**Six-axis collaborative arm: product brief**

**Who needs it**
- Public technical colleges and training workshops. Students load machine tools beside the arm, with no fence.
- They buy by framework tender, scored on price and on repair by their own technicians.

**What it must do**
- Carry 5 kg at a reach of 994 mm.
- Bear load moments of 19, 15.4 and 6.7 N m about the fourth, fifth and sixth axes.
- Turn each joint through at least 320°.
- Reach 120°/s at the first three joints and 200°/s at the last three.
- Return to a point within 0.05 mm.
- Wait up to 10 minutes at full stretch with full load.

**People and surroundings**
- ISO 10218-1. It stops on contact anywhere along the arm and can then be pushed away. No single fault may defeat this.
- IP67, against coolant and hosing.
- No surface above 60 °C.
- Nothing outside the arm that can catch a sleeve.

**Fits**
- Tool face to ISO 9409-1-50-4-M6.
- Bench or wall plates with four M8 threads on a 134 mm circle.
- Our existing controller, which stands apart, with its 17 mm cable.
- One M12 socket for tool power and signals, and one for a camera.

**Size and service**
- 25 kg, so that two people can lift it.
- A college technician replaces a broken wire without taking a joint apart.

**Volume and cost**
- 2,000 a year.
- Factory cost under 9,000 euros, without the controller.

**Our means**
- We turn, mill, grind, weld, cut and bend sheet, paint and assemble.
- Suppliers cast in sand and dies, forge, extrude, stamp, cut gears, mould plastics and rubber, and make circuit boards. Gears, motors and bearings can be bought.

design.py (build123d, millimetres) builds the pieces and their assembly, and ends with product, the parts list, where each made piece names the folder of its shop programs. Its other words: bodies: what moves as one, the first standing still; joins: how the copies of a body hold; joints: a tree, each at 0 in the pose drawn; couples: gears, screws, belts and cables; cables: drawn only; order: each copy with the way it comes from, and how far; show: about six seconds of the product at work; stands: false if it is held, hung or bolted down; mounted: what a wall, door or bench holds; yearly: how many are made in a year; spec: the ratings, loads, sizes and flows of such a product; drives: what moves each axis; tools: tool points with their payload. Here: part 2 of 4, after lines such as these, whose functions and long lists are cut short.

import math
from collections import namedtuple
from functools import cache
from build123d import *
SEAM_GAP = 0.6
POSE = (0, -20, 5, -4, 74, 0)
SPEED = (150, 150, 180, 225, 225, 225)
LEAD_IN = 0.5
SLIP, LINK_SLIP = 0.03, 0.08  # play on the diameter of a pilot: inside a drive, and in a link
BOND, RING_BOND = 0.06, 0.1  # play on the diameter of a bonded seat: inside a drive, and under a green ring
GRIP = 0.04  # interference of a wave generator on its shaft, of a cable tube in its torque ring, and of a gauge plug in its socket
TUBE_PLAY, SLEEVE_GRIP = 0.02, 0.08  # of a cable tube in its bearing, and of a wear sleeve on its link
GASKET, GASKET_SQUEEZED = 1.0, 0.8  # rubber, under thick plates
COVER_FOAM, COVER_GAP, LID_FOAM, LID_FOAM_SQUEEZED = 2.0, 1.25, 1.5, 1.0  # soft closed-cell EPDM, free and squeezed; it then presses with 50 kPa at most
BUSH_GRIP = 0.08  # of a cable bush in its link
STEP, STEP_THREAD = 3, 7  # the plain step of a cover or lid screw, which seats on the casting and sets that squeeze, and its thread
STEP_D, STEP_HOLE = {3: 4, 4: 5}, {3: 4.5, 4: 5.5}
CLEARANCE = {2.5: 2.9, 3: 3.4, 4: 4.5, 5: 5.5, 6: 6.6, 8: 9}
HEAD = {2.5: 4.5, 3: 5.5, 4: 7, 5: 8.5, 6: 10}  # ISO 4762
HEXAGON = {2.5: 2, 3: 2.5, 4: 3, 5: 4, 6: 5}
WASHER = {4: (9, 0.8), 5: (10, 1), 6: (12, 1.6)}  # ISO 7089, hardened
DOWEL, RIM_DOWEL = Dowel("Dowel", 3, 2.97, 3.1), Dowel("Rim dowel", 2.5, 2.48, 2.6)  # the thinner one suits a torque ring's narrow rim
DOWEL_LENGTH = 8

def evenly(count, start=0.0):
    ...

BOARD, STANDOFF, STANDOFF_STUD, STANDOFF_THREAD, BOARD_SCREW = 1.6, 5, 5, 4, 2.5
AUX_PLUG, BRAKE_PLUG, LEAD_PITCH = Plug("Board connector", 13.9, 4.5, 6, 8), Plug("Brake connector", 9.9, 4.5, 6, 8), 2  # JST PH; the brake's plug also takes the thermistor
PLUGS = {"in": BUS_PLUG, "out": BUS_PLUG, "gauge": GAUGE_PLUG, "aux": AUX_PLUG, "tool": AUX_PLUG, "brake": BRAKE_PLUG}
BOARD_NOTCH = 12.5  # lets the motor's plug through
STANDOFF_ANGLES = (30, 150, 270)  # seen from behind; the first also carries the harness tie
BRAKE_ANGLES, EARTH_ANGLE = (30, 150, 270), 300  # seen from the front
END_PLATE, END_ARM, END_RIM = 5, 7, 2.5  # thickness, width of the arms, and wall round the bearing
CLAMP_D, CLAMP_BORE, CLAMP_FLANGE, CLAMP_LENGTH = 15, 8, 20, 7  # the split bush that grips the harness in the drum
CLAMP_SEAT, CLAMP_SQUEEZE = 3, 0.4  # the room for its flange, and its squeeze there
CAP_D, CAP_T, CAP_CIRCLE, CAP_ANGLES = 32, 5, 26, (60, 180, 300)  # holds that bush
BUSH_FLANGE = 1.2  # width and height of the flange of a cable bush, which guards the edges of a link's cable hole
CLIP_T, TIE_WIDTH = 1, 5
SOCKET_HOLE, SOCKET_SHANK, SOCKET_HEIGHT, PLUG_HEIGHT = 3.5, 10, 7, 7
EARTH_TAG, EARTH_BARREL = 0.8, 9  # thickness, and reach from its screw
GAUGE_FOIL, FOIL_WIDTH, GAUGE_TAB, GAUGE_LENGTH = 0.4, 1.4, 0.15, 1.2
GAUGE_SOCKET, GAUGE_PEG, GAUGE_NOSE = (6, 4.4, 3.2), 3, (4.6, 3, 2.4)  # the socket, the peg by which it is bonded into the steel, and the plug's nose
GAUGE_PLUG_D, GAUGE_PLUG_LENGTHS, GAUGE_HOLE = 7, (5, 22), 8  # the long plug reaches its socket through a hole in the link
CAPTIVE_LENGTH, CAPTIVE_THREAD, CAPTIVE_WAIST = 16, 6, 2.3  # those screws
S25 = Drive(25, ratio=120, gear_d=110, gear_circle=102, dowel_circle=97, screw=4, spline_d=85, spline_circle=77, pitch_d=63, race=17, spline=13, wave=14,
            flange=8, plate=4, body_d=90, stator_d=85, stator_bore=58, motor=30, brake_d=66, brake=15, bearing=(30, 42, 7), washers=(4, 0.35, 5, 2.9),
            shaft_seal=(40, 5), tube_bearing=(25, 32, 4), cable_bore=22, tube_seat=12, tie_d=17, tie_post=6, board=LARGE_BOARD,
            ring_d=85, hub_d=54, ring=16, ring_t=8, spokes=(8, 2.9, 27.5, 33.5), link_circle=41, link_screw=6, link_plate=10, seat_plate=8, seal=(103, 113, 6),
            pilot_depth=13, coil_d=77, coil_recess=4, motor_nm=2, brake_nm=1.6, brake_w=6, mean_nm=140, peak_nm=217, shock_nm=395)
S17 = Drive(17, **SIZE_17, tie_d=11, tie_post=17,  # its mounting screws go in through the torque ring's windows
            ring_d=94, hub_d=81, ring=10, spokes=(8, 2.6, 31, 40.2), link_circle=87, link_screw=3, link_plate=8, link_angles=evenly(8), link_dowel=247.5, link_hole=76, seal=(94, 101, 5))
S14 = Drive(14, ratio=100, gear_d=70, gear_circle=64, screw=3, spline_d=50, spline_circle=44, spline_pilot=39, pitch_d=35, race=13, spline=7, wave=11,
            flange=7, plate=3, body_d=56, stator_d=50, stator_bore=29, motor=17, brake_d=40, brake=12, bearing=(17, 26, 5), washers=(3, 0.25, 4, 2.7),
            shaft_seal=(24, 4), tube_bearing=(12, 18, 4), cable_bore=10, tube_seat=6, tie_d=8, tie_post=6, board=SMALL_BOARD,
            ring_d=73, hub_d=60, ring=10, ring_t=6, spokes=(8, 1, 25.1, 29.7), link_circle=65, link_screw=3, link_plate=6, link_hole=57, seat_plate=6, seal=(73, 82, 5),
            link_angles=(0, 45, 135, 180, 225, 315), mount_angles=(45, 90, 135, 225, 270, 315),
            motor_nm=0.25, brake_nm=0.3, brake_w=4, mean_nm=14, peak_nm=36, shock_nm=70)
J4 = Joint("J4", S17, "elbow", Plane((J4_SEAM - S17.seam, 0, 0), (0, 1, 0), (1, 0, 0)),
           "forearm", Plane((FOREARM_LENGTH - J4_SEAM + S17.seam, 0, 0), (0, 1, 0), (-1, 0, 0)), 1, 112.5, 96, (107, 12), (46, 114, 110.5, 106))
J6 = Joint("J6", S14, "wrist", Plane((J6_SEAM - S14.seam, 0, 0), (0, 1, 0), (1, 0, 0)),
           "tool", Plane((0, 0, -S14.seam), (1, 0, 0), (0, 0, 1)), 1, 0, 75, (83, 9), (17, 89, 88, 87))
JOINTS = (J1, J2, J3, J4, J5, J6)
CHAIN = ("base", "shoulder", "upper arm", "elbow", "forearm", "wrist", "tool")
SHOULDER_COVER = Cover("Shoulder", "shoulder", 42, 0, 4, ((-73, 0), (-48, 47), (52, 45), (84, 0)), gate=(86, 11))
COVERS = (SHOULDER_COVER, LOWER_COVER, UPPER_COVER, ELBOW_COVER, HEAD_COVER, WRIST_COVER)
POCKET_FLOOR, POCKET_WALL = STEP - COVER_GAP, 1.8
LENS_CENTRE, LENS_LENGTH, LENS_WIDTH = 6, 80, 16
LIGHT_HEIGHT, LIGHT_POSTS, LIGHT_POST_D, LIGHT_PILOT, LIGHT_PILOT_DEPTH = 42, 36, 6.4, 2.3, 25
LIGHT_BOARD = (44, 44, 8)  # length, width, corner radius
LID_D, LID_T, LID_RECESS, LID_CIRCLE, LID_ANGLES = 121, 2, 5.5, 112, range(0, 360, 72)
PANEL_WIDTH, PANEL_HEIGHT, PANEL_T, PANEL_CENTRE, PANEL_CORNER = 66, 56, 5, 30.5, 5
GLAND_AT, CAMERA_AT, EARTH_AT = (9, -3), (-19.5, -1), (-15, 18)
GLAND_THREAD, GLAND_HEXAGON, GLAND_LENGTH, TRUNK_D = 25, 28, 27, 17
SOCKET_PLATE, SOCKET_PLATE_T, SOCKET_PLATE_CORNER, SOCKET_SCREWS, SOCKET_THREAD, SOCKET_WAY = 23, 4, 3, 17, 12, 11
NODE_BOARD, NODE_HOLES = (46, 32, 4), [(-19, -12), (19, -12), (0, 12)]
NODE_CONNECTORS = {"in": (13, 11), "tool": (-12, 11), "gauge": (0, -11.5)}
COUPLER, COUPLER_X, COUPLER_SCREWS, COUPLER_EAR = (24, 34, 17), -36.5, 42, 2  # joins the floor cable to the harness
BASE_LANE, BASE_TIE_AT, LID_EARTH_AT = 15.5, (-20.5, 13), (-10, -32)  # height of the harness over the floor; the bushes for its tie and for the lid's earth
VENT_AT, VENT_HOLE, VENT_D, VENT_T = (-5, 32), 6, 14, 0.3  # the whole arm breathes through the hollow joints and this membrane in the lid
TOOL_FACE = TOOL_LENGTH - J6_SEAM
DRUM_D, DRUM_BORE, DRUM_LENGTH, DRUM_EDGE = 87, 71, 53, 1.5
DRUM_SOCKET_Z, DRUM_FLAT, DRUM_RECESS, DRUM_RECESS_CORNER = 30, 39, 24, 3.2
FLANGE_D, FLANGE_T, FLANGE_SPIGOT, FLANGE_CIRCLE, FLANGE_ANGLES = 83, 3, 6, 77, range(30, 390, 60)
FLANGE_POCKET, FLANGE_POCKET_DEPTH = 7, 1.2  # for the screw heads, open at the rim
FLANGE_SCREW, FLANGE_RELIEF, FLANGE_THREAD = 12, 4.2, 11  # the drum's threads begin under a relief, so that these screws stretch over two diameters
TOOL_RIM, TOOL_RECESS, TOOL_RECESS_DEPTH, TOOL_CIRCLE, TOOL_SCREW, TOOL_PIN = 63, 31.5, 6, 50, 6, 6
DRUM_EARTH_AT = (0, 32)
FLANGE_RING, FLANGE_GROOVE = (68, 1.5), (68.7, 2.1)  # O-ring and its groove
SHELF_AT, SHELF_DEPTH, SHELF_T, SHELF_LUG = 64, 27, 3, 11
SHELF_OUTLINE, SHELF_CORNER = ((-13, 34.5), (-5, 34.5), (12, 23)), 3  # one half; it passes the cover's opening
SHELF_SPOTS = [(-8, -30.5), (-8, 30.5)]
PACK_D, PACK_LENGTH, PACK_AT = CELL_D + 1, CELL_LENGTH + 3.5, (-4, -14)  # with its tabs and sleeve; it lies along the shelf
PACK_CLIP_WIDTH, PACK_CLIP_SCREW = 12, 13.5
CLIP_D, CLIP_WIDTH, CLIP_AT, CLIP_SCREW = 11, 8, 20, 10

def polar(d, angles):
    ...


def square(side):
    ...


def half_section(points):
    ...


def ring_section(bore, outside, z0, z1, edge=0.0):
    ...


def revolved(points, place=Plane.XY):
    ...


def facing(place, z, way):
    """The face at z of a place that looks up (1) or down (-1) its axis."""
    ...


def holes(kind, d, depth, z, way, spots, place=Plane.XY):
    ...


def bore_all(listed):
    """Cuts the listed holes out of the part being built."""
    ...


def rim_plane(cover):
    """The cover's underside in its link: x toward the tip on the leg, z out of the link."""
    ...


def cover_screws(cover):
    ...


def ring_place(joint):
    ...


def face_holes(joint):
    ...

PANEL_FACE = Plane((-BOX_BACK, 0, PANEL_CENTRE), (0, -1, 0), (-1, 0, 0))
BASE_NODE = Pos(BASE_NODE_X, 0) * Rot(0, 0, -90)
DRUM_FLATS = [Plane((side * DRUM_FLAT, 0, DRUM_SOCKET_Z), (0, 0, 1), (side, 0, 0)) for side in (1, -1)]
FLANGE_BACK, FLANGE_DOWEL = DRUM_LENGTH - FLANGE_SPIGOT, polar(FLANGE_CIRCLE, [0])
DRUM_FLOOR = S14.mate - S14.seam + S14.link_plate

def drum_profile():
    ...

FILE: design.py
def drum_holes():
    listed = [h._replace(depth=S14.link_plate) for h in face_holes(J6)]
    listed += [holes(*hole, DRUM_LENGTH, 1, polar(FLANGE_CIRCLE, FLANGE_ANGLES)) for hole in (("tap", 3, FLANGE_THREAD), ("flat", CLEARANCE[3], FLANGE_RELIEF))]
    listed += [holes("ream", DOWEL.tight, DOWEL_LENGTH - FLANGE_T, DRUM_LENGTH, 1, FLANGE_DOWEL), holes("tap through", 3, S14.link_plate, DRUM_FLOOR - S14.link_plate, -1, [DRUM_EARTH_AT])]
    for flat in DRUM_FLATS:
        listed += [holes("through", SOCKET_WAY, 5.5, 0, 1, [(0, 0)], flat), holes("tap through", BOARD_SCREW, 6, 0, 1, square(SOCKET_SCREWS), flat)]
    return listed


def make_tool_drum():
    with BuildPart() as drum:
        revolve(half_section(drum_profile()), Axis.Z)
        with BuildSketch(*DRUM_FLATS):
            RectangleRounded(DRUM_RECESS, DRUM_RECESS, DRUM_RECESS_CORNER)
        extrude(amount=10, mode=Mode.SUBTRACT)
        bore_all(drum_holes())
    return drum.part


def flange_profile(groove=True):
    spigot, plate, middle = (DRUM_BORE - LINK_SLIP) / 2, DRUM_LENGTH + FLANGE_T, DRUM_LENGTH - FLANGE_SPIGOT / 2
    d, w = FLANGE_GROOVE
    notch = [(spigot, middle - w / 2), (d / 2, middle - w / 2), (d / 2, middle + w / 2), (spigot, middle + w / 2)] if groove else []
    return [(0, FLANGE_BACK), (spigot, FLANGE_BACK, LEAD_IN), *notch, (spigot, DRUM_LENGTH), (FLANGE_D / 2, DRUM_LENGTH), (FLANGE_D / 2, plate, LEAD_IN),
            ((TOOL_RIM - 0.02) / 2, plate), ((TOOL_RIM - 0.02) / 2, TOOL_FACE, LEAD_IN), (TOOL_RECESS / 2, TOOL_FACE, LEAD_IN),
            (TOOL_RECESS / 2, TOOL_FACE - TOOL_RECESS_DEPTH), (0, TOOL_FACE - TOOL_RECESS_DEPTH)]


def flange_holes():
    return [holes("tap", TOOL_SCREW, 9, TOOL_FACE, 1, polar(TOOL_CIRCLE, range(45, 360, 90))), holes("ream", TOOL_PIN, 7, TOOL_FACE, 1, polar(TOOL_CIRCLE, [90])),
            holes("tap", 4, 6, TOOL_FACE, 1, polar(TOOL_CIRCLE, (0, 180, 270))),
            holes("through", CLEARANCE[3], FLANGE_T, DRUM_LENGTH + FLANGE_T, 1, polar(FLANGE_CIRCLE, FLANGE_ANGLES)),
            holes("flat", FLANGE_POCKET, FLANGE_POCKET_DEPTH, DRUM_LENGTH + FLANGE_T, 1, polar(FLANGE_CIRCLE, FLANGE_ANGLES)),
            holes("ream through", DOWEL.free, FLANGE_T, DRUM_LENGTH + FLANGE_T, 1, FLANGE_DOWEL),
            holes("tap", BOARD_SCREW, STANDOFF_STUD + 1, FLANGE_BACK, -1, [(x, -y) for x, y in NODE_HOLES])]


def make_tool_flange():
    with BuildPart() as flange:
        revolve(half_section(flange_profile()), Axis.Z)
        bore_all(flange_holes())
    return flange.part


# ================================================================ drive: made pieces, each in the drive's place
def housing_profile(s):
    pilot, body, land = (s.body_d - SLIP) / 2, s.body_d / 2 - 0.5, -min(s.seat_plate, 7)
    return [(s.bearing_d / 2 - 2, s.brake_seat), (s.brake_d / 2 + 0.05, s.brake_seat), (s.brake_d / 2 + 0.05, s.rear, 0.3), (body, s.rear, LEAD_IN),
            (body, land - 1), (pilot, land), (pilot, 0), (s.gear_d / 2, 0, 0.3), (s.gear_d / 2, s.flange, 0.3), ((s.stator_d + BOND) / 2, s.flange, LEAD_IN),
            ((s.stator_d + BOND) / 2, s.stack_back), (s.stator_d / 2 - 0.75, s.stack_back), (s.stator_d / 2 - 0.75, s.floor),
            (s.bearing_d / 2, s.floor, LEAD_IN), (s.bearing_d / 2, s.spring_seat), (s.bearing_d / 2 - 2, s.spring_seat)]


def housing_holes(s):
    tapped = s.own_angles if s.front_mounted else sorted([*s.own_angles, *s.mount_angles])
    listed = [holes("tap through", s.screw, s.flange, s.flange, 1, polar(s.gear_circle, tapped)),
              holes("ream through", DOWEL.tight, s.flange, s.flange, 1, polar(s.dowel_circle, [s.dowel_angle])),
              holes("tap through", BOARD_SCREW, s.floor - s.brake_seat, s.brake_seat, -1, polar(s.brake_circle, BRAKE_ANGLES)),
              holes("through", SOCKET_HOLE, s.floor - s.rear + 0.5, s.rear, -1, [(s.socket_r, 0), (-s.socket_r, 0)]),  # motor connector, thermistor lead
              holes("tap", 3, 6, s.rear, -1, polar(2 * s.earth_r, [EARTH_ANGLE]))]
    return listed + [holes("through", CLEARANCE[s.screw], s.flange, s.flange, 1, polar(s.gear_circle, s.mount_angles))] * s.front_mounted


def make_motor_housing(s):
    with BuildPart() as housing:
        revolve(half_section(housing_profile(s)), Axis.Z)
        bore_all(housing_holes(s))
    return housing.part


def plate_profile(s):
    spigot, pilot, boss, top = (s.stator_d + BOND - SLIP) / 2, (s.spline_d - SLIP) / 2, s.bearing_d / 2 + 2.5, s.seal_seat + s.shaft_seal[1]
    shoulder, coils = s.bearing_d / 2 - 2.5, s.coil_d / 2 + s.INSULATION + 0.5
    recess = [(coils, s.front_bearing), (coils, s.plate_back, 0.3)] if s.coil_recess else []
    return [(s.bearing_d / 2, s.front_bearing, LEAD_IN), *recess, (spigot, s.plate_back, LEAD_IN), (spigot, s.flange), (s.gear_d / 2, s.flange), (s.gear_d / 2, s.gear),
            (pilot, s.gear), (pilot, s.gear + s.PILOT, 0.3), (boss, s.gear + s.PILOT), (boss, top, LEAD_IN), (s.shaft_seal[0] / 2, top, LEAD_IN),
            (s.shaft_seal[0] / 2, s.seal_seat), (shoulder, s.seal_seat), (shoulder, s.seal_seat - 1), (s.bearing_d / 2, s.seal_seat - 1)]


def plate_holes(s):
    return [holes("through", CLEARANCE[s.screw], s.plate, s.gear, 1, polar(s.gear_circle, s.gear_angles))]


def make_bearing_plate(s):
    with BuildPart() as plate:
        revolve(half_section(plate_profile(s)), Axis.Z)
        bore_all(plate_holes(s))
    return plate.part


def shaft_profile(s, stock=0.0):
    """stock: left on the journals and ends for grinding."""
    rear, end, journal = (d / 2 + stock for d in (s.end_d - BOND, s.end_d + GRIP, s.journal + 0.01))  # journals k5
    seat = (s.rotor_seat - BOND) / 2
    collar = seat + 1.5
    return [(s.shaft_bore / 2, s.shaft_back), (rear, s.shaft_back, 0.3), (rear, s.shoulder), (journal, s.shoulder, 0.2), (journal, s.floor), (seat, s.floor),
            (seat, s.stack_back - 2), (collar, s.stack_back - 2), (collar, s.stack_back), (seat, s.stack_back), (seat, s.front_bearing, 0.3),
            (journal, s.front_bearing), (journal, s.wave_back, 0.2), (end, s.wave_back), (end, s.shaft_front, 0.3), (s.shaft_bore / 2, s.shaft_front)]


def shaft_flats(s):
    return [(s.shaft_back, s.shoulder), (s.wave_back, s.shaft_front)]


def make_rotor_shaft(s):
    with BuildPart() as shaft:
        revolve(half_section(shaft_profile(s)), Axis.Z)
        for z0, z1 in shaft_flats(s):
            with Locations((s.flat + 2, 0, (z0 + z1) / 2)):
                Box(4, s.end_d, z1 - z0, mode=Mode.SUBTRACT)
    return shaft.part


def pilot_groove(s):
    """Floor diameter and both flanks of the groove that seals a small torque ring in its link."""
    depth, width = s.PILOT_GROOVE
    middle = (s.web_face + s.mate) / 2
    return s.mating_d - 2 * depth, middle - width / 2, middle + width / 2


def torque_ring_profile(s, groove=True):
    pilot, tube, fit, bore = (s.spline_pilot - SLIP) / 2, (s.tube_d - TUBE_PLAY - GRIP) / 2, (s.mating_d - LINK_SLIP) / 2, s.cable_bore / 2
    if s.hub_out:
        front = [(s.ring_d / 2, s.spline_face, 0.3), (s.ring_d / 2, s.web_face, 0.3), (fit, s.web_face), (fit, s.ring_face, LEAD_IN), (bore, s.ring_face, LEAD_IN)]
    else:
        d, z0, z1 = pilot_groove(s)
        notch = [(fit, z0), (d / 2, z0), (d / 2, z1), (fit, z1)] if groove else []
        front = [(s.land_d / 2, s.spline_face, 0.3), (s.land_d / 2, s.web_face), (fit, s.web_face), *notch, (fit, s.mate, LEAD_IN),
                 (s.hub_d / 2, s.mate, 0.3), (s.hub_d / 2, s.web_face), (bore, s.web_face, LEAD_IN)]
    return [(tube, s.ring_back, 0.3), (pilot, s.ring_back, 0.2), (pilot, s.spline_face), *front, (bore, s.tube_front + s.LINER), (tube, s.tube_front + s.LINER)]


def torque_ring_holes(s):
    """J4's rim is tapped at its back only: that thread keeps the forearm's waisted screws, whose own thread draws back into the counterbore."""
    spots, dowel = polar(s.link_circle, s.link_angles), polar(s.link_pin_circle, [s.link_dowel])
    listed = [holes("through", CLEARANCE[s.screw], s.ring_t, s.web_face, 1, polar(s.spline_circle, s.spline_angles)),
              holes("tap", s.link_screw, 1.6 * s.link_screw + 2, s.ring_face, 1, spots) if s.hub_out else holes("tap through", s.link_screw, s.ring, s.mate, 1, spots),
              holes("ream", s.link_pin.tight, DOWEL_LENGTH / 2, s.ring_face, 1, dowel),
              holes("flat", GAUGE_PEG, GAUGE_PEG, s.web_face, 1, [(s.gauge_r, 0)])]
    if s is S17:
        listed += [holes("flat", CLEARANCE[s.link_screw], CAPTIVE_THREAD + 1, s.mate, 1, spots)]
    return listed + [holes("tap", BOARD_SCREW, 4, s.web_face, 1, polar(CAP_CIRCLE, CAP_ANGLES))] * (s is S14)


def spoke_angles(s):
    return evenly(s.spokes[0], 0.5)


def ring_windows(s):
    """The openings between the spokes; the first lies on +X."""
    count, width, inner, outer = s.spokes
    with BuildSketch() as windows:
        Circle(outer)
        Circle(inner, mode=Mode.SUBTRACT)
        with PolarLocations(outer, count, spoke_angles(s)[0]):
            Rectangle(outer, width, mode=Mode.SUBTRACT)
        fillet(windows.vertices(), s.SPOKE_ROOT)
    return windows.sketch.faces().sort_by(Axis.X, reverse=True)


def make_torque_ring(s):
    """Thin spokes between hub and rim bend under the joint's torque, and stand edgewise to its tilting moment."""
    with BuildPart() as ring:
        revolve(half_section(torque_ring_profile(s)), Axis.Z)
        with BuildSketch(Plane.XY.offset(s.ring_back)):
            add(ring_windows(s))
        extrude(amount=s.web_face - s.ring_back, mode=Mode.SUBTRACT)
        bore_all(torque_ring_holes(s))
    return ring.part


def membrane_profile(s):
    """z = 0 is the torque ring's back."""
    bore, outside, inside = s.tube_d / 2 - 0.15, s.spline_pilot / 2 - 0.1, s.spline_pilot / 2 - 0.9
    return [(bore, 0), (outside, 0), (outside, -s.MEMBRANE), (outside - 0.2, -s.BEAD), (inside + 0.2, -s.BEAD), (inside, -s.MEMBRANE), (bore, -s.MEMBRANE)]


def make_grease_membrane(s):
    """It is stretched over the cable tube and bonded to the hub. The torque ring's screws squeeze its bead by a fifth in the circular spline's groove,
    which shuts the grease off from the windows and from the bolted face."""
    with BuildPart() as membrane:
        revolve(half_section(membrane_profile(s)), Axis.Z)
    return membrane.part


def tube_profile(s, stock=0.0):
    """stock: left on the outside for grinding."""
    outside = (s.tube_d - TUBE_PLAY) / 2 + stock
    return [(s.cable_bore / 2, s.tube_back, 0.3), (outside, s.tube_back, 0.3 + stock), (outside, s.tube_front, 0.3 + stock), (s.cable_bore / 2, s.tube_front)]


def make_cable_tube(s):
    """It is pressed into the torque ring and runs in the end plate's bearing, and so brings the output's angle to the board."""
    with BuildPart() as tube:
        revolve(half_section(tube_profile(s)), Axis.Z)
    return tube.part


def end_plate_face(s):
    """Three arms, which leave the board's connectors free."""
    _, bearing_d, _ = s.tube_bearing
    with BuildSketch() as plate:
        Circle(bearing_d / 2 + END_RIM)
        with PolarLocations(s.board.standoff_circle / 4, len(STANDOFF_ANGLES), STANDOFF_ANGLES[0]):
            SlotCenterToCenter(s.board.standoff_circle / 2, END_ARM)
        fillet(plate.vertices().group_by(SortBy.DISTANCE)[0], 2)
        Circle(bearing_d / 2 - 1, mode=Mode.SUBTRACT)
    return plate.sketch.face()


def end_plate_seat(s):
    """Diameter and depth of the seat into which the tube's bearing is pressed."""
    return s.tube_bearing[1] - 0.01, s.tube_bearing[2]


def end_plate_holes(s):
    return [holes("through", CLEARANCE[BOARD_SCREW], END_PLATE, 0, -1, joint_board_holes(s.board))]

def make_end_plate(s):
    d, depth = end_plate_seat(s)
    with BuildPart() as plate:
        extrude(end_plate_face(s), END_PLATE, dir=(0, 0, 1))
        revolve(half_section([(0, 0), (d / 2 + 0.3, 0), (d / 2, 0.3), (d / 2, depth), (0, depth)]), Axis.Z, mode=Mode.SUBTRACT)
        bore_all(end_plate_holes(s))
    return plate.part


def cap_profile():
    flange, way = CLAMP_FLANGE / 2, CLAMP_D / 2 + 0.5
    return [(flange, 0, 0.3), (CAP_D / 2, 0, 0.3), (CAP_D / 2, CAP_T, 0.3), (way, CAP_T, 0.3), (way, CLAMP_SEAT), (flange, CLAMP_SEAT)]


def cap_holes():
    return [holes("through", CLEARANCE[BOARD_SCREW], CAP_T, CAP_T, 1, polar(CAP_CIRCLE, CAP_ANGLES))]


def make_clamp_cap():
    with BuildPart() as clamp:
        revolve(half_section(cap_profile()), Axis.Z)
        bore_all(cap_holes())
    return clamp.part


# ================================================================ boards and battery shelf
def joint_board_holes(board):
    return polar(board.standoff_circle, STANDOFF_ANGLES)


def make_joint_board(board):
    with BuildPart() as pcb:
        with BuildSketch():
            Circle(board.d / 2)
            Circle(board.bore / 2, mode=Mode.SUBTRACT)
            with Locations((board.notch_r + 10, 0)):
                RectangleRounded(20, BOARD_NOTCH, 1.5, mode=Mode.SUBTRACT)
            with Locations(*joint_board_holes(board)):
                Circle(1.35, mode=Mode.SUBTRACT)
        extrude(amount=BOARD)
    return pcb.part


def make_node_board():
    with BuildPart() as pcb:
        with BuildSketch():
            RectangleRounded(*NODE_BOARD)
            with Locations(*NODE_HOLES):
                Circle(1.35, mode=Mode.SUBTRACT)
        extrude(amount=BOARD)
    return pcb.part


LIGHT_HOLES, LIGHT_CONNECTOR = [(0, -LIGHT_POSTS / 2), (0, LIGHT_POSTS / 2)], (0, 10)


def make_light_board():
    with BuildPart() as pcb:
        with BuildSketch():
            RectangleRounded(*LIGHT_BOARD)
            with Locations(*LIGHT_HOLES):
                Circle(1.6, mode=Mode.SUBTRACT)
        extrude(amount=BOARD)
    return pcb.part


PACK_SCREW_AT = (PACK_AT[0], PACK_AT[1] + PACK_CLIP_SCREW)


def shelf_face():
    with BuildSketch() as shelf:
        Polygon(*[(u, -v) for u, v in SHELF_OUTLINE], *SHELF_OUTLINE[::-1], align=None)
        fillet(shelf.vertices(), SHELF_CORNER)
    return shelf.sketch.face()


def shelf_holes():
    return [holes("through", CLEARANCE[3], SHELF_T, SHELF_T, 1, SHELF_SPOTS), holes("tap through", 3, SHELF_T, SHELF_T, 1, [PACK_SCREW_AT, (0, CLIP_AT - CLIP_SCREW)])]


def make_battery_shelf():
    with BuildPart() as shelf:
        extrude(shelf_face(), SHELF_T, dir=(0, 0, 1))
        bore_all(shelf_holes())
    return shelf.part


# ================================================================ bought parts
def crossed_track(s, r):
    middle = s.gear + s.BRIM + s.race / 2 + 0.5
    return [(r, middle - s.TRACK), (r + s.TRACK, middle), (r, middle + s.TRACK)]


def brim_ring(s):
    """Bore of the 1 mm O-ring under the flexspline's brim."""
    return s.spline_d + 3


def gear_holes(s, z, depth):
    return [holes("through", CLEARANCE[s.screw], depth, z, 1, polar(s.gear_circle, s.gear_angles))]


def make_flexspline(s):
    brim, cup, groove, teeth = s.gear + s.BRIM, s.pitch_d / 2, brim_ring(s) / 2, s.race_face + 1.5
    with BuildPart() as hat:
        revolve(half_section([(s.spline_d / 2, s.gear, 0.3), (groove, s.gear), (groove, s.gear + 0.8), (groove + 1.35, s.gear + 0.8), (groove + 1.35, s.gear),
                              (s.gear_d / 2, s.gear), (s.gear_d / 2, brim), (cup, brim, 0.8), (cup, teeth), (cup + 0.4, teeth), (cup + 0.4, s.wave_face),
                              (cup - s.FLEX_WALL, s.wave_face), (cup - s.FLEX_WALL, brim - s.FLEX_WALL, 1.1), (s.spline_d / 2, brim - s.FLEX_WALL)]), Axis.Z)
        bore_all(gear_holes(s, brim, s.BRIM))
    return hat.part


def make_circular_spline(s):
    back, teeth, pilot, floor = s.race_face + 1, s.pitch_d / 2 + 0.45, s.spline_pilot / 2, s.spline_shoulder - s.SPLINE_GROOVE
    with BuildPart() as spline:
        revolve(half_section([(teeth, back), (s.spline_d / 2, back), (s.spline_d / 2, s.spline_face, 0.3), (pilot, s.spline_face, 0.3), (pilot, floor),
                              (pilot - s.groove_width, floor), (pilot - s.groove_width, s.spline_shoulder), (teeth, s.spline_shoulder)]), Axis.Z)
        bore_all([holes("through", s.screw, s.spline, s.spline_face, 1, polar(s.spline_circle, s.spline_angles))])
    return spline.part


def flat_in_bore(s, z0, z1):
    """Adds the flat by which a hub drives or is driven by the rotor shaft."""
    with BuildSketch(Plane.XY.offset(z0)) as sliver:
        Circle(s.end_d / 2 + 0.5)
        split(bisect_by=Plane.YZ.offset(s.flat + 0.02))
    extrude(sliver.sketch, z1 - z0)


def make_wave_generator(s):
    cam, balls = s.pitch_d / 2 - s.FLEX_WALL - 0.05, s.wave_face - s.spline + 2
    with BuildPart() as wave:
        revolve(half_section([(s.end_d / 2, s.wave_back, 0.2), (s.end_d / 2 + 4, s.wave_back, 0.3), (s.end_d / 2 + 4, balls), (cam, balls, 0.3), (cam, s.wave_face, 0.3),
                              (s.tube_d / 2 + 4, s.wave_face, 0.3), (s.tube_d / 2 + 4, s.wave_face - 3), (s.end_d / 2, s.wave_face - 3)]), Axis.Z)
        flat_in_bore(s, s.wave_back, s.wave_face - 3)
    return wave.part


def make_outer_race(s):
    back, r = s.gear + s.BRIM, s.spline_d / 2 + 0.05
    with BuildPart() as race:
        revolve(half_section([(r, back), (s.gear_d / 2, back), (s.gear_d / 2, s.race_face, 0.3), (r, s.race_face), *crossed_track(s, r)[::-1]]), Axis.Z)
        bore_all(gear_holes(s, s.race_face, s.race))
    return race.part


def make_inner_race(s):
    back, r = s.gear + s.BRIM + 1, s.spline_d / 2
    with BuildPart() as race:
        revolve(half_section([(s.pitch_d / 2 + 2, back), (r, back), *crossed_track(s, r), (r, s.race_face + 1), (s.pitch_d / 2 + 2, s.race_face + 1)]), Axis.Z)
    return race.part


def make_stator(s):
    """A laminated stack with twelve potted coils."""
    inner, outer = s.stator_bore / 2 + s.INSULATION, s.coil_d / 2
    with BuildPart() as stator:
        revolve(ring_section(s.stator_bore, s.stator_d, s.stack_back, s.stack_back + s.stack, 0.2), Axis.Z)
        with BuildSketch(Plane.XY.offset(s.stator_back)), PolarLocations(0, 12):
            Polygon((inner, -inner * 0.22), (outer - 0.7, -outer * 0.22), (outer, 0), (outer - 0.7, outer * 0.22), (inner, inner * 0.22), align=None)
        extrude(amount=s.motor)
    return stator.part


def make_magnet_rotor(s):
    with BuildPart() as rotor:
        revolve(ring_section(s.rotor_seat, s.stator_bore - 2 * s.AIR_GAP, s.stack_back, s.stack_back + s.stack, 0.3), Axis.Z)
    return rotor.part


def make_bearing_ring(sizes, inner):
    bore, outside, w = sizes
    r = round(bore + 0.32 * (outside - bore), 1) / 2 + 0.05 * (not inner)
    track = [(r, 0), (r, 0.3 * w), (r + 0.2 * w, w / 2), (r, 0.7 * w), (r, w)]
    with BuildPart() as ring:
        revolve(half_section(track + ([(bore / 2, w, 0.3), (bore / 2, 0, 0.3)] if inner else [(outside / 2, w, 0.3), (outside / 2, 0, 0.3)])), Axis.Z)
    return ring.part


def washer_diameters(s):
    return s.bearing_d - 0.3 - 2 * s.SPRING_WIDTH, s.bearing_d - 0.3


def washer_force(s):
    """Newtons from each of the nested washers. Together they press 1.3 times as hard as the wave generator's thrust at peak torque, at under 1200 MPa."""
    (_, strip, waves, free), (bore, outside) = s.washers, washer_diameters(s)
    return round(206000 * s.SPRING_WIDTH * strip**3 * waves**4 * (free - s.SPRING_ROOM) / (2.4 * ((bore + outside) / 2) ** 3) * outside / bore)


def make_wave_washer(s):
    """One washer of the nest, which is drawn 0.1 into the housing and the bearing."""
    count, strip, waves, _ = s.washers
    rise = s.SPRING_ROOM - count * strip + 0.2
    inner, outer = (Edge.make_spline([Vector(*polar(d, [a])[0], rise * (1 + math.cos(math.radians(waves * a))) / 2 - 0.1) for a in evenly(8 * waves)], periodic=True)
                    for d in washer_diameters(s))
    with BuildPart() as washer:
        add(Solid.extrude(Face.make_surface_from_curves(inner, outer), (0, 0, strip)))
    return washer.part


def make_lip_seal(shaft, bore, width):
    """A springless seal with one thin lip, open toward +z, where the grease is; the lip is drawn 0.15 into the shaft and the case 0.1 into the bore."""
    r, case = shaft / 2, bore / 2 + 0.1
    with BuildPart() as seal:
        revolve(half_section([(r + 1.4, 0), (case, 0, 0.3), (case, width), (case - 1.2, width), (case - 1.2, 1), (r + 1.5, 1), (r + 0.3, width - 0.5),
                              (r - 0.15, width - 0.7), (r - 0.15, width - 0.9)]), Axis.Z)
    return seal.part


def make_joint_seal(shaft, bore, width):
    """Two lips, drawn 0.15 into the sleeve; it is open toward +z, where the wet is, and its case is drawn 0.1 into the bore."""
    r, case = shaft / 2, bore / 2 + 0.1
    with BuildPart() as seal:
        revolve(half_section([(r + 0.5, 0), (case, 0, 0.3), (case, width), (case - 1.2, width), (case - 1.2, 1.2), (r + 1.4, 1.2), (r + 1.2, width - 0.5),
                              (r + 0.4, width - 0.5), (r - 0.15, width - 1.2), (r - 0.15, width - 1.6), (r + 0.6, 1.8), (r - 0.15, 1.1), (r - 0.15, 0.9)]), Axis.Z)
    return seal.part


def make_wear_sleeve(s):
    """The joint seal's hard land, with a long lead-in for the lips."""
    bore, outside, tip = (s.land_d - SLEEVE_GRIP) / 2, s.seal[0] / 2, s.seam - s.sleeve_length
    with BuildPart() as sleeve:
        revolve(half_section([(bore, tip), (outside - 0.4 * s.sleeve, tip), (outside, tip + 1.1 * s.sleeve), (outside, s.seam), (bore, s.seam, 0.3 * s.sleeve)]), Axis.Z)
    return sleeve.part


def make_friction_shim(s):
    """Diamond grit bites into hub and link, with a friction of 0.45 at least. At the screws' least preload the joint then holds 670, 370 and 145 N m
    in sizes 25, 20 and 17, more than the gear's shock torque."""
    with BuildPart() as shim:
        with BuildSketch():
            Circle(s.hub_d / 2 - LEAD_IN)
            Circle(max(s.link_circle / 2 - s.SHIM_WIDTH, s.link_hole / 2 + 2.5), mode=Mode.SUBTRACT)
            with Locations(*polar(s.link_circle, s.link_angles)):
                Circle(CLEARANCE[s.link_screw] / 2, mode=Mode.SUBTRACT)
            with Locations(*polar(s.link_pin_circle, [s.link_dowel])):
                Circle(CLEARANCE[s.link_pin.d] / 2, mode=Mode.SUBTRACT)
        extrude(amount=s.SHIM)
    return shim.part


def spline_ring(s):
    """Bore of the O-ring in the circular spline's groove, where no membrane lies."""
    return round(s.spline_pilot - 2 * s.SPLINE_CORD - 0.2, 1)


def make_o_ring(bore, cord):
    with BuildPart() as ring:
        Torus((bore + cord) / 2, cord / 2)
    return ring.part


def brake_disc_section(s, play=0.0):
    hub, disc, lining = s.end_d / 2 + 2.5 + 5 * play, s.brake_d / 2 - 5.5 + 5 * play, s.brake_seat - 2
    front, back = s.shoulder - s.DISC_FLOAT, s.motor_ring + s.MOTOR_RING_HUB + s.DISC_FLOAT
    return [(hub, front), (hub, lining + play), (disc, lining + play), (disc, lining - 2 - play), (hub, lining - 2 - play), (hub, back)]


def brake_posts(s):
    """The standoffs' places, seen from the front."""
    return [(x, -y) for x, y in joint_board_holes(s.board)]


def make_brake_body(s):
    """Coil, springs, armature and pressure plate, with the slot in which the disc runs."""
    slot = brake_disc_section(s, 0.1)
    with BuildPart() as body:
        revolve(half_section([(slot[0][0], s.brake_seat), *slot[1:-1], (slot[0][0], s.brake_back), (s.brake_d / 2, s.brake_back, 0.3), (s.brake_d / 2, s.brake_seat, 0.3)]), Axis.Z)
        bore_all([holes("through", CLEARANCE[BOARD_SCREW], s.brake, s.brake_seat, 1, polar(s.brake_circle, BRAKE_ANGLES)),
                  holes("flat", BOARD_SCREW, STANDOFF_STUD + 1, s.brake_back, -1, brake_posts(s))])
    return body.part


def make_brake_disc(s):
    section = brake_disc_section(s)
    front, back = section[0][1], section[-1][1]
    with BuildPart() as disc:
        revolve(half_section([(s.end_d / 2, front, 0.2), *section, (s.end_d / 2, back)]), Axis.Z)
        flat_in_bore(s, back, front)
    return disc.part


def make_motor_encoder_ring(s):
    """A steel cap on the shaft's end, with the magnet tracks on its face."""
    bore, outside, seat, hub = s.shaft_bore / 2, s.board.encoder_d / 2, s.end_d / 2, s.end_d / 2 + 1.5
    back, floor, front = s.motor_ring + s.MOTOR_RING, s.shaft_back - 0.3, s.motor_ring + s.MOTOR_RING_HUB
    with BuildPart() as ring:
        revolve(half_section([(bore, s.motor_ring), (outside, s.motor_ring), (outside, back), (hub, back), (hub, front), (seat, front), (seat, floor), (bore, floor)]), Axis.Z)
        flat_in_bore(s, floor, front)
    return ring.part


def make_output_encoder_ring(s):
    with BuildPart() as ring:
        revolve(ring_section(s.tube_d - TUBE_PLAY + BOND, s.board.encoder_d, s.output_ring - s.OUTPUT_RING, s.output_ring), Axis.Z)
    return ring.part


def make_gauge_foil(s):
    """A ring of flexible circuit beside the screw heads, with a finger along four spokes and a gauge on both flanks of each at its inner root.
    Each bridge has two opposite spokes, so that tilting cancels. The low socket stands on solid steel, pegged and bonded, and touches nothing as the links are mated."""
    (_, width, inner, _), (length, across, height) = s.spokes, GAUGE_SOCKET
    ring = s.spline_circle / 2 + (HEAD[s.screw] / 2 + 0.15 + FOIL_WIDTH / 2) * (-1 if s.hub_out else 1)
    root, angle = inner + s.SPOKE_ROOT, spoke_angles(s)[0]
    start, end = min(root, ring), max(root + GAUGE_LENGTH, ring)
    with BuildPart() as foil:
        with BuildSketch(Plane.XY.offset(s.web_face)):
            Circle(ring + FOIL_WIDTH / 2)
            Circle(ring - FOIL_WIDTH / 2, mode=Mode.SUBTRACT)
            with PolarLocations((start + end) / 2, 4, angle):
                Rectangle(end - start, width + 2 * GAUGE_TAB)
            with Locations(((ring + s.gauge_r) / 2, 0)):
                Rectangle(abs(s.gauge_r - ring), across - 1)
        extrude(amount=GAUGE_FOIL)
        with BuildSketch(Plane.XY.offset(s.spline_face + 1)), PolarLocations(root + GAUGE_LENGTH / 2, 4, angle), GridLocations(0, width + GAUGE_TAB, 1, 2):
            Rectangle(GAUGE_LENGTH, GAUGE_TAB)
        extrude(amount=s.ring_t - 1)
        with Locations((s.gauge_r, 0, s.web_face)):
            Box(length, across, height, align=(Align.CENTER, Align.CENTER, Align.MIN))
            Cylinder((GAUGE_PEG - RING_BOND) / 2, GAUGE_PEG - 0.3, align=(Align.CENTER, Align.CENTER, Align.MAX))
        with Locations((s.gauge_r, 0, s.web_face + height)):
            Box(*GAUGE_NOSE, align=(Align.CENTER, Align.CENTER, Align.MAX), mode=Mode.SUBTRACT)
    return foil.part


def make_gauge_plug(length):
    """z = 0 is the socket's top."""
    with BuildPart() as plug:
        revolve(half_section([(0, 0), (GAUGE_PLUG_D / 2, 0, LEAD_IN), (GAUGE_PLUG_D / 2, length, 1), (0, length)]), Axis.Z)
        Box(GAUGE_NOSE[0] + GRIP, GAUGE_NOSE[1] + GRIP, GAUGE_NOSE[2] - 0.2, align=(Align.CENTER, Align.CENTER, Align.MAX))
    return plug.part


def make_tube_liner(s):
    """Keeps the twisting cores off the tube, the torque ring and their edges; its collar is nipped between the two."""
    outside, collar = s.cable_bore / 2 - 0.05, s.tube_d / 2 - 0.2
    back, front = s.tube_back - 0.5, s.mate + 0.2 if s.hub_out else s.web_face + 0.5 * (s is not S14)
    with BuildPart() as liner:
        revolve(half_section([(outside - s.LINER, back), (outside, back), (outside, s.tube_front), (collar, s.tube_front), (collar, s.tube_front + s.LINER),
                              (outside, s.tube_front + s.LINER), (outside, front), (outside - s.LINER, front)]), Axis.Z)
    return liner.part


def make_cable_bush(s):
    """It lines the link's cable hole and is as wide as the tube's liner, so that the harness turns freely in it and can be drawn through."""
    bore, outside, top = s.cable_bore / 2 - s.LINER, (s.link_hole + BUSH_GRIP) / 2, s.bulkhead + BUSH_FLANGE
    with BuildPart() as bush:
        revolve(half_section([(bore, s.mate + 0.5, LEAD_IN), (outside, s.mate + 0.5, 0.3), (outside, s.bulkhead), (outside + BUSH_FLANGE, s.bulkhead),
                              (outside + BUSH_FLANGE, top), (bore, top, 1)]), Axis.Z)
    return bush.part


def make_cable_clamp():
    """A split bush whose flange is squeezed under the cap."""
    bore, flange, top = CLAMP_BORE / 2, CLAMP_FLANGE / 2 + 0.1, CLAMP_SEAT + CLAMP_SQUEEZE
    with BuildPart() as bush:
        revolve(half_section([(bore, 0, 0.3), (flange, 0, 0.3), (flange, top, 0.3), (CLAMP_D / 2, top), (CLAMP_D / 2, CLAMP_LENGTH, 0.5), (bore, CLAMP_LENGTH, 0.5)]), Axis.Z)
    return bush.part


def make_vent():
    with BuildPart() as vent:
        Cylinder(VENT_D / 2, VENT_T, align=(Align.CENTER, Align.CENTER, Align.MIN))
    return vent.part


def make_motor_connector():
    with BuildPart() as connector:
        Cylinder((SOCKET_HOLE - RING_BOND) / 2, SOCKET_SHANK, align=(Align.CENTER, Align.CENTER, Align.MAX))
        with BuildSketch(), Locations((0.7, 0)):
            RectangleRounded(5, 11, 1)
        extrude(amount=SOCKET_HEIGHT)
        with BuildSketch(Plane.XY.offset(SOCKET_HEIGHT)), Locations((0.7, 0)):
            RectangleRounded(4.4, 10, 1)
        extrude(amount=PLUG_HEIGHT)
    return connector.part


def make_earth_tag():
    with BuildPart() as tag:
        with BuildSketch():
            Circle(3)
            Rectangle(EARTH_BARREL, 2.6, align=(Align.MIN, Align.CENTER))
            Circle(1.6, mode=Mode.SUBTRACT)
        extrude(amount=EARTH_TAG)
        with BuildSketch(Plane.YZ.offset(EARTH_BARREL)), Locations((0, 1.5)):
            Circle(1.4)
        extrude(amount=-5)
    return tag.part


def make_board_connector(plug):
    with BuildPart() as connector:
        with BuildSketch():
            Rectangle(plug.length, plug.width)
        extrude(amount=plug.header)
        with BuildSketch(Plane.XY.offset(plug.header)):
            Rectangle(plug.length - 2, plug.width - 0.5)
        extrude(amount=plug.height - plug.header)
    return connector.part


COUPLER_SPOTS = [(COUPLER_X, side * COUPLER_SCREWS / 2) for side in (-1, 1)]


def make_cable_coupler():
    with BuildPart() as coupler:
        with BuildSketch(), Locations((COUPLER_X, 0)):
            RectangleRounded(*COUPLER[:2], 1)
        extrude(amount=COUPLER[2])
        with BuildSketch(), Locations((COUPLER_X, 0)):
            SlotCenterToCenter(COUPLER_SCREWS, 7, rotation=90)
        extrude(amount=COUPLER_EAR)
        bore_all([holes("through", CLEARANCE[BOARD_SCREW], COUPLER_EAR, COUPLER_EAR, 1, COUPLER_SPOTS)])
    return coupler.part


def cap_screw(d, shank, seat=0.0):
    """shank: its half section from the tip to the head, which begins at seat."""
    with BuildPart() as screw:
        revolve(half_section([*shank, (HEAD[d] / 2, seat), (HEAD[d] / 2, seat + d, 0.1 * d), (0, seat + d)]), Axis.Z)
        with BuildSketch(Plane.XY.offset(seat + d)):
            RegularPolygon(HEXAGON[d] / 2, 6, major_radius=False)
        extrude(amount=-0.55 * d, mode=Mode.SUBTRACT)
    return screw.part


def make_cap_screw(d, length):
    return cap_screw(d, [(0, -length), (d / 2, -length, 0.12 * d), (d / 2, 0)])


def hub_screw_reach(s):
    """Length of a hub's screw under its washer."""
    return 2 * s.link_plate - WASHER[s.link_screw][1]


def make_hub_screw(s):
    d, (washer, t), reach = s.link_screw, WASHER[s.link_screw], hub_screw_reach(s)
    return cap_screw(d, [(0, -reach), (d / 2, -reach, 0.12 * d), (d / 2, 0), (washer / 2, 0), (washer / 2, t)], t)


def make_captive_screw():
    d, waist, end = S17.link_screw, CAPTIVE_WAIST / 2, CAPTIVE_THREAD - CAPTIVE_LENGTH
    return cap_screw(d, [(0, -CAPTIVE_LENGTH), (d / 2, -CAPTIVE_LENGTH, 0.12 * d), (d / 2, end), (waist, end + 0.4), (waist, 0)])


def make_button_screw(d, length, stepped=False):
    head, height = 0.95 * d, 0.55 * d
    neck = [(d / 2, -STEP), (STEP_D[d] / 2, -STEP), (STEP_D[d] / 2, 0)] if stepped else [(d / 2, 0)]
    with BuildPart() as screw:
        with BuildSketch(Plane.XZ):
            with BuildLine():
                Polyline((0.45 * d, height), (0, height), (0, -length), (0.38 * d, -length), (d / 2, 0.12 * d - length), *neck, (head, 0), (head, 0.08 * d))
                RadiusArc((0.45 * d, height), (head, 0.08 * d), 1.1 * d)
            make_face()
        revolve(axis=Axis.Z)
        with BuildSketch(Plane.XY.offset(height)):
            RegularPolygon({2.5: 0.75, 3: 1, 4: 1.25}[d], 6, major_radius=False)
        extrude(amount=-0.35 * d, mode=Mode.SUBTRACT)
    return screw.part


def make_tapping_screw():
    with BuildPart() as screw:
        revolve(half_section([(0, -9.5), (0.4, -9.5), (1.45, -7.5), (1.45, 0), (2.8, 0), (2.8, 2.2, 0.8), (0, 2.2)]), Axis.Z)
        with BuildSketch(Plane.XY.offset(2.2)):
            Rectangle(3, 0.7)
            Rectangle(0.7, 3)
        extrude(amount=-1.3, mode=Mode.SUBTRACT)
    return screw.part


def make_dowel(dowel):
    with BuildPart() as pin:
        revolve(half_section([(0, 0), (dowel.d / 2, 0, 0.3), (dowel.d / 2, DOWEL_LENGTH, 0.3), (0, DOWEL_LENGTH)]), Axis.Z)
    return pin.part


def make_standoff(length=STANDOFF, stud=STANDOFF_STUD):
    with BuildPart() as standoff:
        with BuildSketch():
            RegularPolygon(2, 6, major_radius=False)
        extrude(amount=length)
        Cylinder(BOARD_SCREW / 2, stud, align=(Align.CENTER, Align.CENTER, Align.MAX))
        bore_all([holes("flat", BOARD_SCREW, STANDOFF_THREAD, length, 1, [(0, 0)])])
    return standoff.part


def make_tie_post(s):
    return make_standoff(s.tie_post, END_PLATE + 3)


def make_weld_bush():
    with BuildPart() as bush:
        revolve(half_section([(0, 0), (BOARD_SCREW, 0), (BOARD_SCREW, STANDOFF, 0.3), (0, STANDOFF)]), Axis.Z)
        bore_all([holes("flat", BOARD_SCREW, STANDOFF_THREAD, STANDOFF, 1, [(0, 0)])])
    return bush.part


def make_cable_gland():
    with BuildPart() as gland:
        revolve(half_section([(TRUNK_D / 2 + 1, -6), (GLAND_THREAD / 2, -6, 0.5), (GLAND_THREAD / 2, 9), (13.5, 9), (13.5, GLAND_LENGTH, 2.5),
                              (TRUNK_D / 2, GLAND_LENGTH), (TRUNK_D / 2, 9), (TRUNK_D / 2 + 1, 9)]), Axis.Z)
        for z, height in ((0, 5), (10, 8)):
            with BuildSketch(Plane.XY.offset(z)):
                RegularPolygon(GLAND_HEXAGON / 2, 6, major_radius=False, rotation=30)
                Circle(11, mode=Mode.SUBTRACT)
            extrude(amount=height)
    return gland.part


def make_round_socket():
    """M12 panel socket with its cap on."""
    with BuildPart() as socket:
        revolve(half_section([(0, -SOCKET_PLATE_T - 5), (5, -SOCKET_PLATE_T - 5), (5, 0.5 - SOCKET_PLATE_T), (SOCKET_THREAD / 2, 0.5 - SOCKET_PLATE_T),
                              (SOCKET_THREAD / 2, 5), (7, 5, 0.5), (7, 12, 1), (0, 12)]), Axis.Z)
        with BuildSketch():
            RegularPolygon(7, 6, major_radius=False)
        extrude(amount=2.5)
    return socket.part


def make_earth_lug():
    with BuildPart() as lug:
        revolve(ring_section(4.3, 8, 0, 0.8), Axis.Z)
        with BuildSketch(), Locations((5.5, 0)):
            Rectangle(6, 4)
        extrude(amount=0.8)
        with BuildSketch(), Locations((7.5, 0)):
            Circle(2.5)
        extrude(amount=11)
    return lug.part


def make_battery_pack():
    """One lithium cell with welded tabs and leads, in a shrink sleeve; it lies along X."""
    with BuildPart() as pack:
        add(revolved([(0, -PACK_LENGTH / 2), (PACK_D / 2, -PACK_LENGTH / 2, 1), (PACK_D / 2, PACK_LENGTH / 2, 1), (0, PACK_LENGTH / 2)], Plane.YZ))
    return pack.part


def make_harness_clip(d=CLIP_D, width=CLIP_WIDTH, reach=CLIP_SCREW, screw=3, lift=0.0):
    """A loop that is closed on the taped bundle, with an eye for one screw beside it; the eye stands on z = 0, and the loop hangs lower by lift."""
    with BuildPart() as clip:
        with BuildSketch(Plane.YZ):
            with Locations((0, d / 2 + CLIP_T - lift)):
                Circle(d / 2 + CLIP_T)
            Rectangle(reach + screw + 0.5, 2 * CLIP_T, align=Align.MIN)
            with Locations((0, d / 2 + CLIP_T - lift)):
                Circle(d / 2, mode=Mode.SUBTRACT)
        extrude(amount=width / 2, both=True)
        bore_all([holes("through", CLEARANCE[screw], 2 * CLIP_T, 2 * CLIP_T, 1, [(0, reach)])])
    return clip.part


def make_battery_clip():
    return make_harness_clip(PACK_D - 0.05, PACK_CLIP_WIDTH, PACK_CLIP_SCREW)


def make_base_tie():
    eye = LID_RECESS - LID_FOAM_SQUEEZED + STANDOFF
    return make_harness_clip(S25.tie_d, TIE_WIDTH, BASE_TIE_AT[1], BOARD_SCREW, eye + CLIP_T + S25.tie_d / 2 - BASE_LANE)


def make_harness_tie(s):
    return make_harness_clip(s.tie_d, TIE_WIDTH, joint_board_holes(s.board)[0][1], BOARD_SCREW)


# ================================================================ where each copy stands, what holds it, and the order of assembly
PLACE = {"base": Rot(0, 0, -90)}
for joint, angle in zip(JOINTS, POSE):
    if joint.out in PLACE:
        PLACE[joint.host] = PLACE[joint.out] * joint.face.location * Rot(0, 0, joint.sense * angle) * joint.seat.location.inverse()
    else:
        PLACE[joint.out] = PLACE[joint.host] * joint.seat.location * Rot(0, 0, joint.sense * angle) * joint.face.location.inverse()
STATOR_SIDE = {j.name: Plane(PLACE[j.host] * j.seat.location) for j in JOINTS}
OUTPUT_SIDE = {j.name: Plane(PLACE[j.out] * ring_place(j).location) for j in JOINTS}
WORLD = {link: Plane(place) for link, place in PLACE.items()}
RIM = {c.name: Plane(PLACE[c.link] * rim_plane(c).location) for c in COVERS}

COPIES, BODIES, JOINS, GROUPS, SCREWS = {}, {link: [] for link in CHAIN}, [], [], {}


def shifted(place, x=0.0, y=0.0, z=0.0, turn=0.0):
    return Plane(place.location * Pos(x, y, z) * Rot(0, 0, turn))


def copy(piece, body, place, held=None):
    """One more copy of a piece; held: (the copy that it is joined to, how)."""
    COPIES.setdefault(piece, []).append(place.location)
    name = f"{piece}-{len(COPIES[piece])}"
    BODIES.setdefault(body, []).append(name)
    if held:
        JOINS.append([name, *held])
    return name


def screws(d, length, body, place, z, way, spots, head="Cap"):
    piece = f"{head} screw M{d}x{length}"
    SCREWS[piece] = f"{'ISO4762' if head == 'Cap' else 'ISO7380'} M{d}x{length}"
    return [copy(piece, body, facing(shifted(place, x, y), z, way)) for x, y in spots]


def stepped_screws(d, body, place, z, way, spots):
    return [copy(f"Stepped screw M{d}", body, facing(shifted(place, x, y), z, way)) for x, y in spots]


def put(names, place=None, way=1, travel=120):
    """A step of the order: these copies come in along the place's axis."""
    step = {"put": [names] if isinstance(names, str) else names}
    return step | {"from": list(place.z_dir * way), "travel": travel} if place else step


def group(name, *steps):
    GROUPS.append({"group": name, "steps": list(steps)})
    return "@" + name


def joint_board_place(joint):
    return facing(STATOR_SIDE[joint.name], joint.drive.board_face, -1)


def connector_places(board):
    return {use: Pos(polar(2 * board.connector_r, [a])[0]) * Rot(0, 0, a + 90) for use, a in board.connectors.items()}


def fit_board(name, piece, body, place, spots, connectors, sheet=None):
    """Steps that lay a board with its connectors on three standoffs, or on bushes welded to a sheet; place is its underside."""
    posts = [copy("Weld bush" if sheet else "Standoff", body, shifted(place, x, y, -STANDOFF), sheet and (sheet, "weld")) for x, y in spots]
    board = copy(piece, body, place)
    plugs = [copy(PLUGS[use].piece, body, Plane(place.offset(BOARD).location * at), (board, "solder")) for use, at in connectors.items()]
    return [put(posts, place), put(group(name, put(board), put(plugs, place)), place)]


def fit_node(body, sheet=None):
    return [*fit_board(body + " node", "Node board", body, NODES[body], NODE_HOLES, NODE_PLUGS, sheet),
            put(screws(BOARD_SCREW, 5, body, NODES[body], BOARD, 1, NODE_HOLES), NODES[body])]


def earth_place(joint):
    """The earth tag on the motor housing's rear face, with its barrel toward the motor connector."""
    s = joint.drive
    return facing(shifted(STATOR_SIDE[joint.name], *polar(2 * s.earth_r, [EARTH_ANGLE])[0], turn=EARTH_ANGLE + 90), s.rear, -1)

def fit_drive(joint):
    """A whole drive, built and run in on the bench."""
    s, n, host, out, rotor = joint.drive, joint.name, joint.host, joint.out, joint.name + " rotor"
    fixed, moving, board = STATOR_SIDE[n], OUTPUT_SIDE[n], joint_board_place(joint)

    def part(piece, body, place=fixed, held=None):
        return copy(s.name(piece), body, place, held)

    shaft = part("Rotor shaft", rotor)
    magnets = part("Magnet rotor", rotor, held=(shaft, "glue"))
    front, rear = ([part("Bearing inner ring", rotor, fixed.offset(z), (shaft, "press")), part("Bearing outer ring", host, fixed.offset(z))] for z in (s.front_bearing, s.rear_bearing))
    housing, plate, ring = part("Motor housing", host), part("Bearing plate", host), part("Torque ring", out, moving)
    stator = part("Stator", host, held=(housing, "glue"))
    wave, flexspline = part("Wave generator", rotor, held=(shaft, "press")), part("Flexspline", host)
    spline, outward = part("Circular spline", out, moving), CHAIN.index(out) > CHAIN.index(host)
    gear = [flexspline, part("Outer race", host), part("Inner race", out, moving), spline, wave]
    tube = part("Cable tube", out, moving, (ring, "press"))
    back, posts = facing(fixed, s.end_plate, -1), joint_board_holes(s.board)
    end_plate, tie = part("End plate", host, back), back.offset(END_PLATE + s.tie_post)
    tube_bearing = [part("Tube bearing inner ring", out, fixed.offset(s.tube_back), (tube, "glue")), part("Tube bearing outer ring", host, fixed.offset(s.tube_back), (end_plate, "press"))]
    sensor = [put(ring), put(group(n + " cable tube", put(tube), put(part("Tube liner", out, moving), fixed)), fixed, -1)]
    if s.hub_out:
        sensor += [put(part("Grease membrane", out, moving.offset(s.ring_back), (ring, "glue")), fixed, -1)]
        gear_seal = []
    else:
        sensor += [put(part("Wear sleeve", out, moving, (ring, "press")), fixed, -1), put(part("Pilot O-ring", out, moving.offset((s.web_face + s.mate) / 2)), fixed)]
        gear_seal = [put(part("Spline O-ring", out, moving.offset((s.spline_shoulder - s.SPLINE_GROOVE + s.ring_back) / 2)), fixed)]
    GAUGES[n] = part("Gauge foil", out, moving, (ring, "glue"))
    sensor += [put(GAUGES[n], fixed), put(copy(s.link_pin.piece, out, shifted(moving, *polar(s.link_pin_circle, [s.link_dowel])[0], s.ring_face - DOWEL_LENGTH / 2), (ring, "press")), fixed)]
    grip = s.race_face - s.flange
    steps = [
        put(housing),
        *(put(part("Wave washer", host, fixed.offset(s.spring_seat + k * s.washers[1])), fixed) for k in range(s.washers[0])),
        put(stator, fixed),
        put(group(n + " rotor", put(shaft), put(magnets, fixed), put(front, fixed), put(rear, fixed, -1)), fixed),
        put(group(n + " bearing plate", put(plate), put(part("Shaft seal", host, fixed.offset(s.seal_seat), (plate, "press")), fixed)), fixed),
        put(part("Gear O-ring", host, fixed.offset(s.gear + 0.4)), fixed),
        put(gear, fixed),
        put(screws(s.screw, grip + 6, host, fixed, s.race_face, 1, polar(s.gear_circle, s.own_angles)), fixed),
        put(part("Tube seal", rotor, fixed.offset(s.wave_face - 3), (wave, "press")), fixed),  # like the shaft seal, it is open toward the grease
        put(copy("Motor connector", host, facing(shifted(fixed, s.socket_r), s.rear, -1), (housing, "glue")), fixed, -1),
        put(copy("Earth tag", host, earth_place(joint)), fixed, -1),
        put(screws(3, 6, host, earth_place(joint), EARTH_TAG, 1, [(0, 0)]), fixed, -1),
        put([part("Brake", host), part("Brake disc", rotor)], fixed, -1),  # the hub floats on the flat, between the shoulder and the encoder ring
        put(screws(BOARD_SCREW, 20 if s.brake > 12 else 16, host, fixed, s.brake_back, -1, polar(s.brake_circle, BRAKE_ANGLES)), fixed, -1),
        put(part("Motor encoder ring", rotor, held=(shaft, "glue")), fixed, -1),  # both rings are set to their gap with a gauge
        *fit_board(n + " board", "Joint board " + s.board.name, host, board, posts, connector_places(s.board)),
        put([copy("Standoff", host, shifted(board, x, y, BOARD)) for x, y in posts], board),
        *gear_seal,
        put(group(n + " torque ring", *sensor), fixed, 1, 140),
        put(screws(s.screw, 2 * s.ring_t, out, moving, s.web_face, 1, polar(s.spline_circle, s.spline_angles)), fixed),
        put(part("Output encoder ring", out, moving, (tube, "glue")), fixed, -1),
        put(group(n + " end plate", put(end_plate), put(tube_bearing, fixed)), back),  # it is screwed down with a shim round the tube, which centres that in the rotor shaft
        put(screws(BOARD_SCREW, 8, host, back, END_PLATE, 1, posts[1:]), back),
        *([put(copy(f"Tie post {s.tie_post}", host, shifted(back, *posts[0], END_PLATE)), back)] if s.tie_post else []),
        put(part("Harness tie", host, shifted(tie, posts[0][0])), back),  # left open until the harness is in
        put(screws(BOARD_SCREW, 5 if s.tie_post else 10, host, tie, 2 * CLIP_T, 1, posts[:1]), back),
        put(copy("Dowel", host, shifted(fixed, *polar(s.dowel_circle, [s.dowel_angle])[0], 5 - DOWEL_LENGTH), (housing, "press")), fixed, -1),
    ]
    DRIVES.append({"joint": n, "by": [stator, magnets], "rated": s.rated_nm, "peak": s.peak_nm, "speed": SPEED[JOINTS.index(joint)], "brake": True})
    COUPLES.append({"follows": rotor, "drive": n, "between": [wave, spline if outward else flexspline], "unit": True,
                    "ratio": (s.ratio + 1) * joint.sense * (1 if outward else -1)})
    return group(n + " drive", *steps)


def mount_screws(joint):
    """The drives are screwed into their links from the front, all round and through the gear; J6 from behind, through the cover's opening."""
    s, fixed = joint.drive, STATOR_SIDE[joint.name]
    spots = polar(s.gear_circle, s.mount_angles)
    if s.front_mounted:
        return put(screws(s.screw, 5 * math.ceil((s.race_face + 2 * s.screw) / 5), joint.host, fixed, s.race_face, 1, spots), fixed)
    return put(screws(s.screw, 2 * s.seat_plate, joint.host, fixed, -s.seat_plate, -1, spots), fixed, -1, 20)


def link_screws(joint):
    s, moving = joint.drive, OUTPUT_SIDE[joint.name]
    spots = polar(s.link_circle, s.link_angles)
    if joint is J4:
        return put([copy("Captive screw", joint.out, facing(shifted(moving, x, y), s.spline_face, -1)) for x, y in spots], moving, -1)
    if s.hub_out:
        return put([copy(f"Hub screw M{s.link_screw}", joint.out, shifted(moving, x, y, s.mate + s.link_plate)) for x, y in spots], moving, 1, 30)
    return put(screws(s.link_screw, 2 * s.link_plate, joint.out, moving, s.mate + s.link_plate, 1, spots), moving, 1, 30)


def gauge_plug(joint):
    """Where the link covers the socket, the plug goes in through its hole once the link is screwed on."""
    s, moving = joint.drive, OUTPUT_SIDE[joint.name]
    place = shifted(moving, s.gauge_r, 0, s.gauge_top - s.plug_length)
    return put(copy(f"Gauge plug {s.plug_length}", joint.out, place, (GAUGES[joint.name], "press")), moving, 1, s.plug_length)


def gasket_under(piece, body, place, thickness=GASKET, squeezed=GASKET_SQUEEZED):
    """The step that lays a flat gasket, squeezed, under the piece that stands on this place."""
    return put(copy(piece, body, place.offset(-(thickness + squeezed) / 2)), place)


def outer_seal(joint):
    """The step that closes a joint's seam: the seal alone, or in its green ring. Its main lip faces the wet outside, with grease between its lips."""
    s, fixed, link = joint.drive, STATOR_SIDE[joint.name], LINKS[joint.host]
    ring = copy(f"{joint.name} green ring", joint.host, fixed, (link, "glue")) if joint.ring else link
    seal = copy(s.name("Joint seal"), joint.host, fixed.offset(s.seam - SEAM_GAP - s.seal[2]), (ring, "press"))
    return put(group(joint.name + " green ring", put(ring), put(seal, fixed)) if joint.ring else seal, fixed)


def hub_end(joint):
    """The steps that ready a link for the hub that drives it."""
    s, link, moving = joint.drive, LINKS[joint.out], OUTPUT_SIDE[joint.name]
    return [put(copy(s.name("Wear sleeve"), joint.out, moving, (link, "press")), moving, -1),
            put(copy(s.name("Cable bush"), joint.out, moving, (link, "press")), moving, 1, 20),
            put(copy(s.name("Friction shim"), joint.out, moving.offset(s.ring_face)), moving, -1)]


def earth_bond(body, place, d, length):
    """An earth tag under a screw of its own."""
    return [put(copy("Earth tag", body, place), place), put(screws(d, length, body, place, EARTH_TAG, 1, [(0, 0)]), place)]


def fit_socket(body, place):
    """A round socket on its square plate."""
    return [gasket_under("Socket gasket", body, place), put(copy("Socket plate", body, place), place),
            put(screws(BOARD_SCREW, 8, body, place, SOCKET_PLATE_T, 1, square(SOCKET_SCREWS), "Button"), place),
            put(copy("Round socket", body, place.offset(SOCKET_PLATE_T)), place)]


def fit_cover(cover):
    rim, body = RIM[cover.name], cover.link
    shell = copy(cover.name + " cover", body, rim)
    if cover is SHOULDER_COVER:
        board = copy("Light board", body, LIGHT)
        plug = copy(AUX_PLUG.piece, body, LIGHT_PLUG, (board, "solder"))
        shell = group("Shoulder cover", put(shell), put(copy("Light lens", body, rim, (shell, "glue")), rim, -1),
                      put(group("Light board", put(board), put(plug, rim, -1)), rim, -1),
                      put([copy("Tapping screw", body, facing(shifted(LIGHT, x, y), 0, -1)) for x, y in LIGHT_HOLES], rim, -1))
    return [gasket_under(cover.name + " gasket", body, rim, COVER_FOAM, COVER_GAP), put(shell, rim),
            put(stepped_screws(cover.screw, body, rim, POCKET_FLOOR, 1, cover_screws(cover)), rim)]


DRIVES, COUPLES, GAUGES = [], [], {}
LINKS = {link: copy("Tool drum" if link == "tool" else link.capitalize(), link, WORLD[link]) for link in CHAIN}
UNIT = {joint.name: fit_drive(joint) for joint in JOINTS}
AXIS = STATOR_SIDE
LIGHT = shifted(RIM["Shoulder"], LENS_CENTRE, 0, LIGHT_HEIGHT - BOARD)
LIGHT_PLUG = facing(shifted(LIGHT, *LIGHT_CONNECTOR), 0, -1)
SHELF = shifted(RIM["Lower arm"], SHELF_AT, 0, -SHELF_DEPTH)
PANEL = Plane(PLACE["base"] * PANEL_FACE.location).offset(GASKET_SQUEEZED)
LID = WORLD["base"].offset(LID_RECESS - LID_FOAM_SQUEEZED - LID_T)
NODES = {"base": Plane(LID.offset(LID_T + STANDOFF).location * BASE_NODE), "tool": facing(WORLD["tool"], FLANGE_BACK - STANDOFF, -1)}
NODE_PLUGS = {use: Pos(spot) for use, spot in NODE_CONNECTORS.items()}
CAMERA_SOCKET = shifted(PANEL, *CAMERA_AT, PANEL_T + GASKET_SQUEEZED)
TOOL_SOCKETS = [Plane(PLACE["tool"] * flat.location).offset(GASKET_SQUEEZED) for flat in DRUM_FLATS]
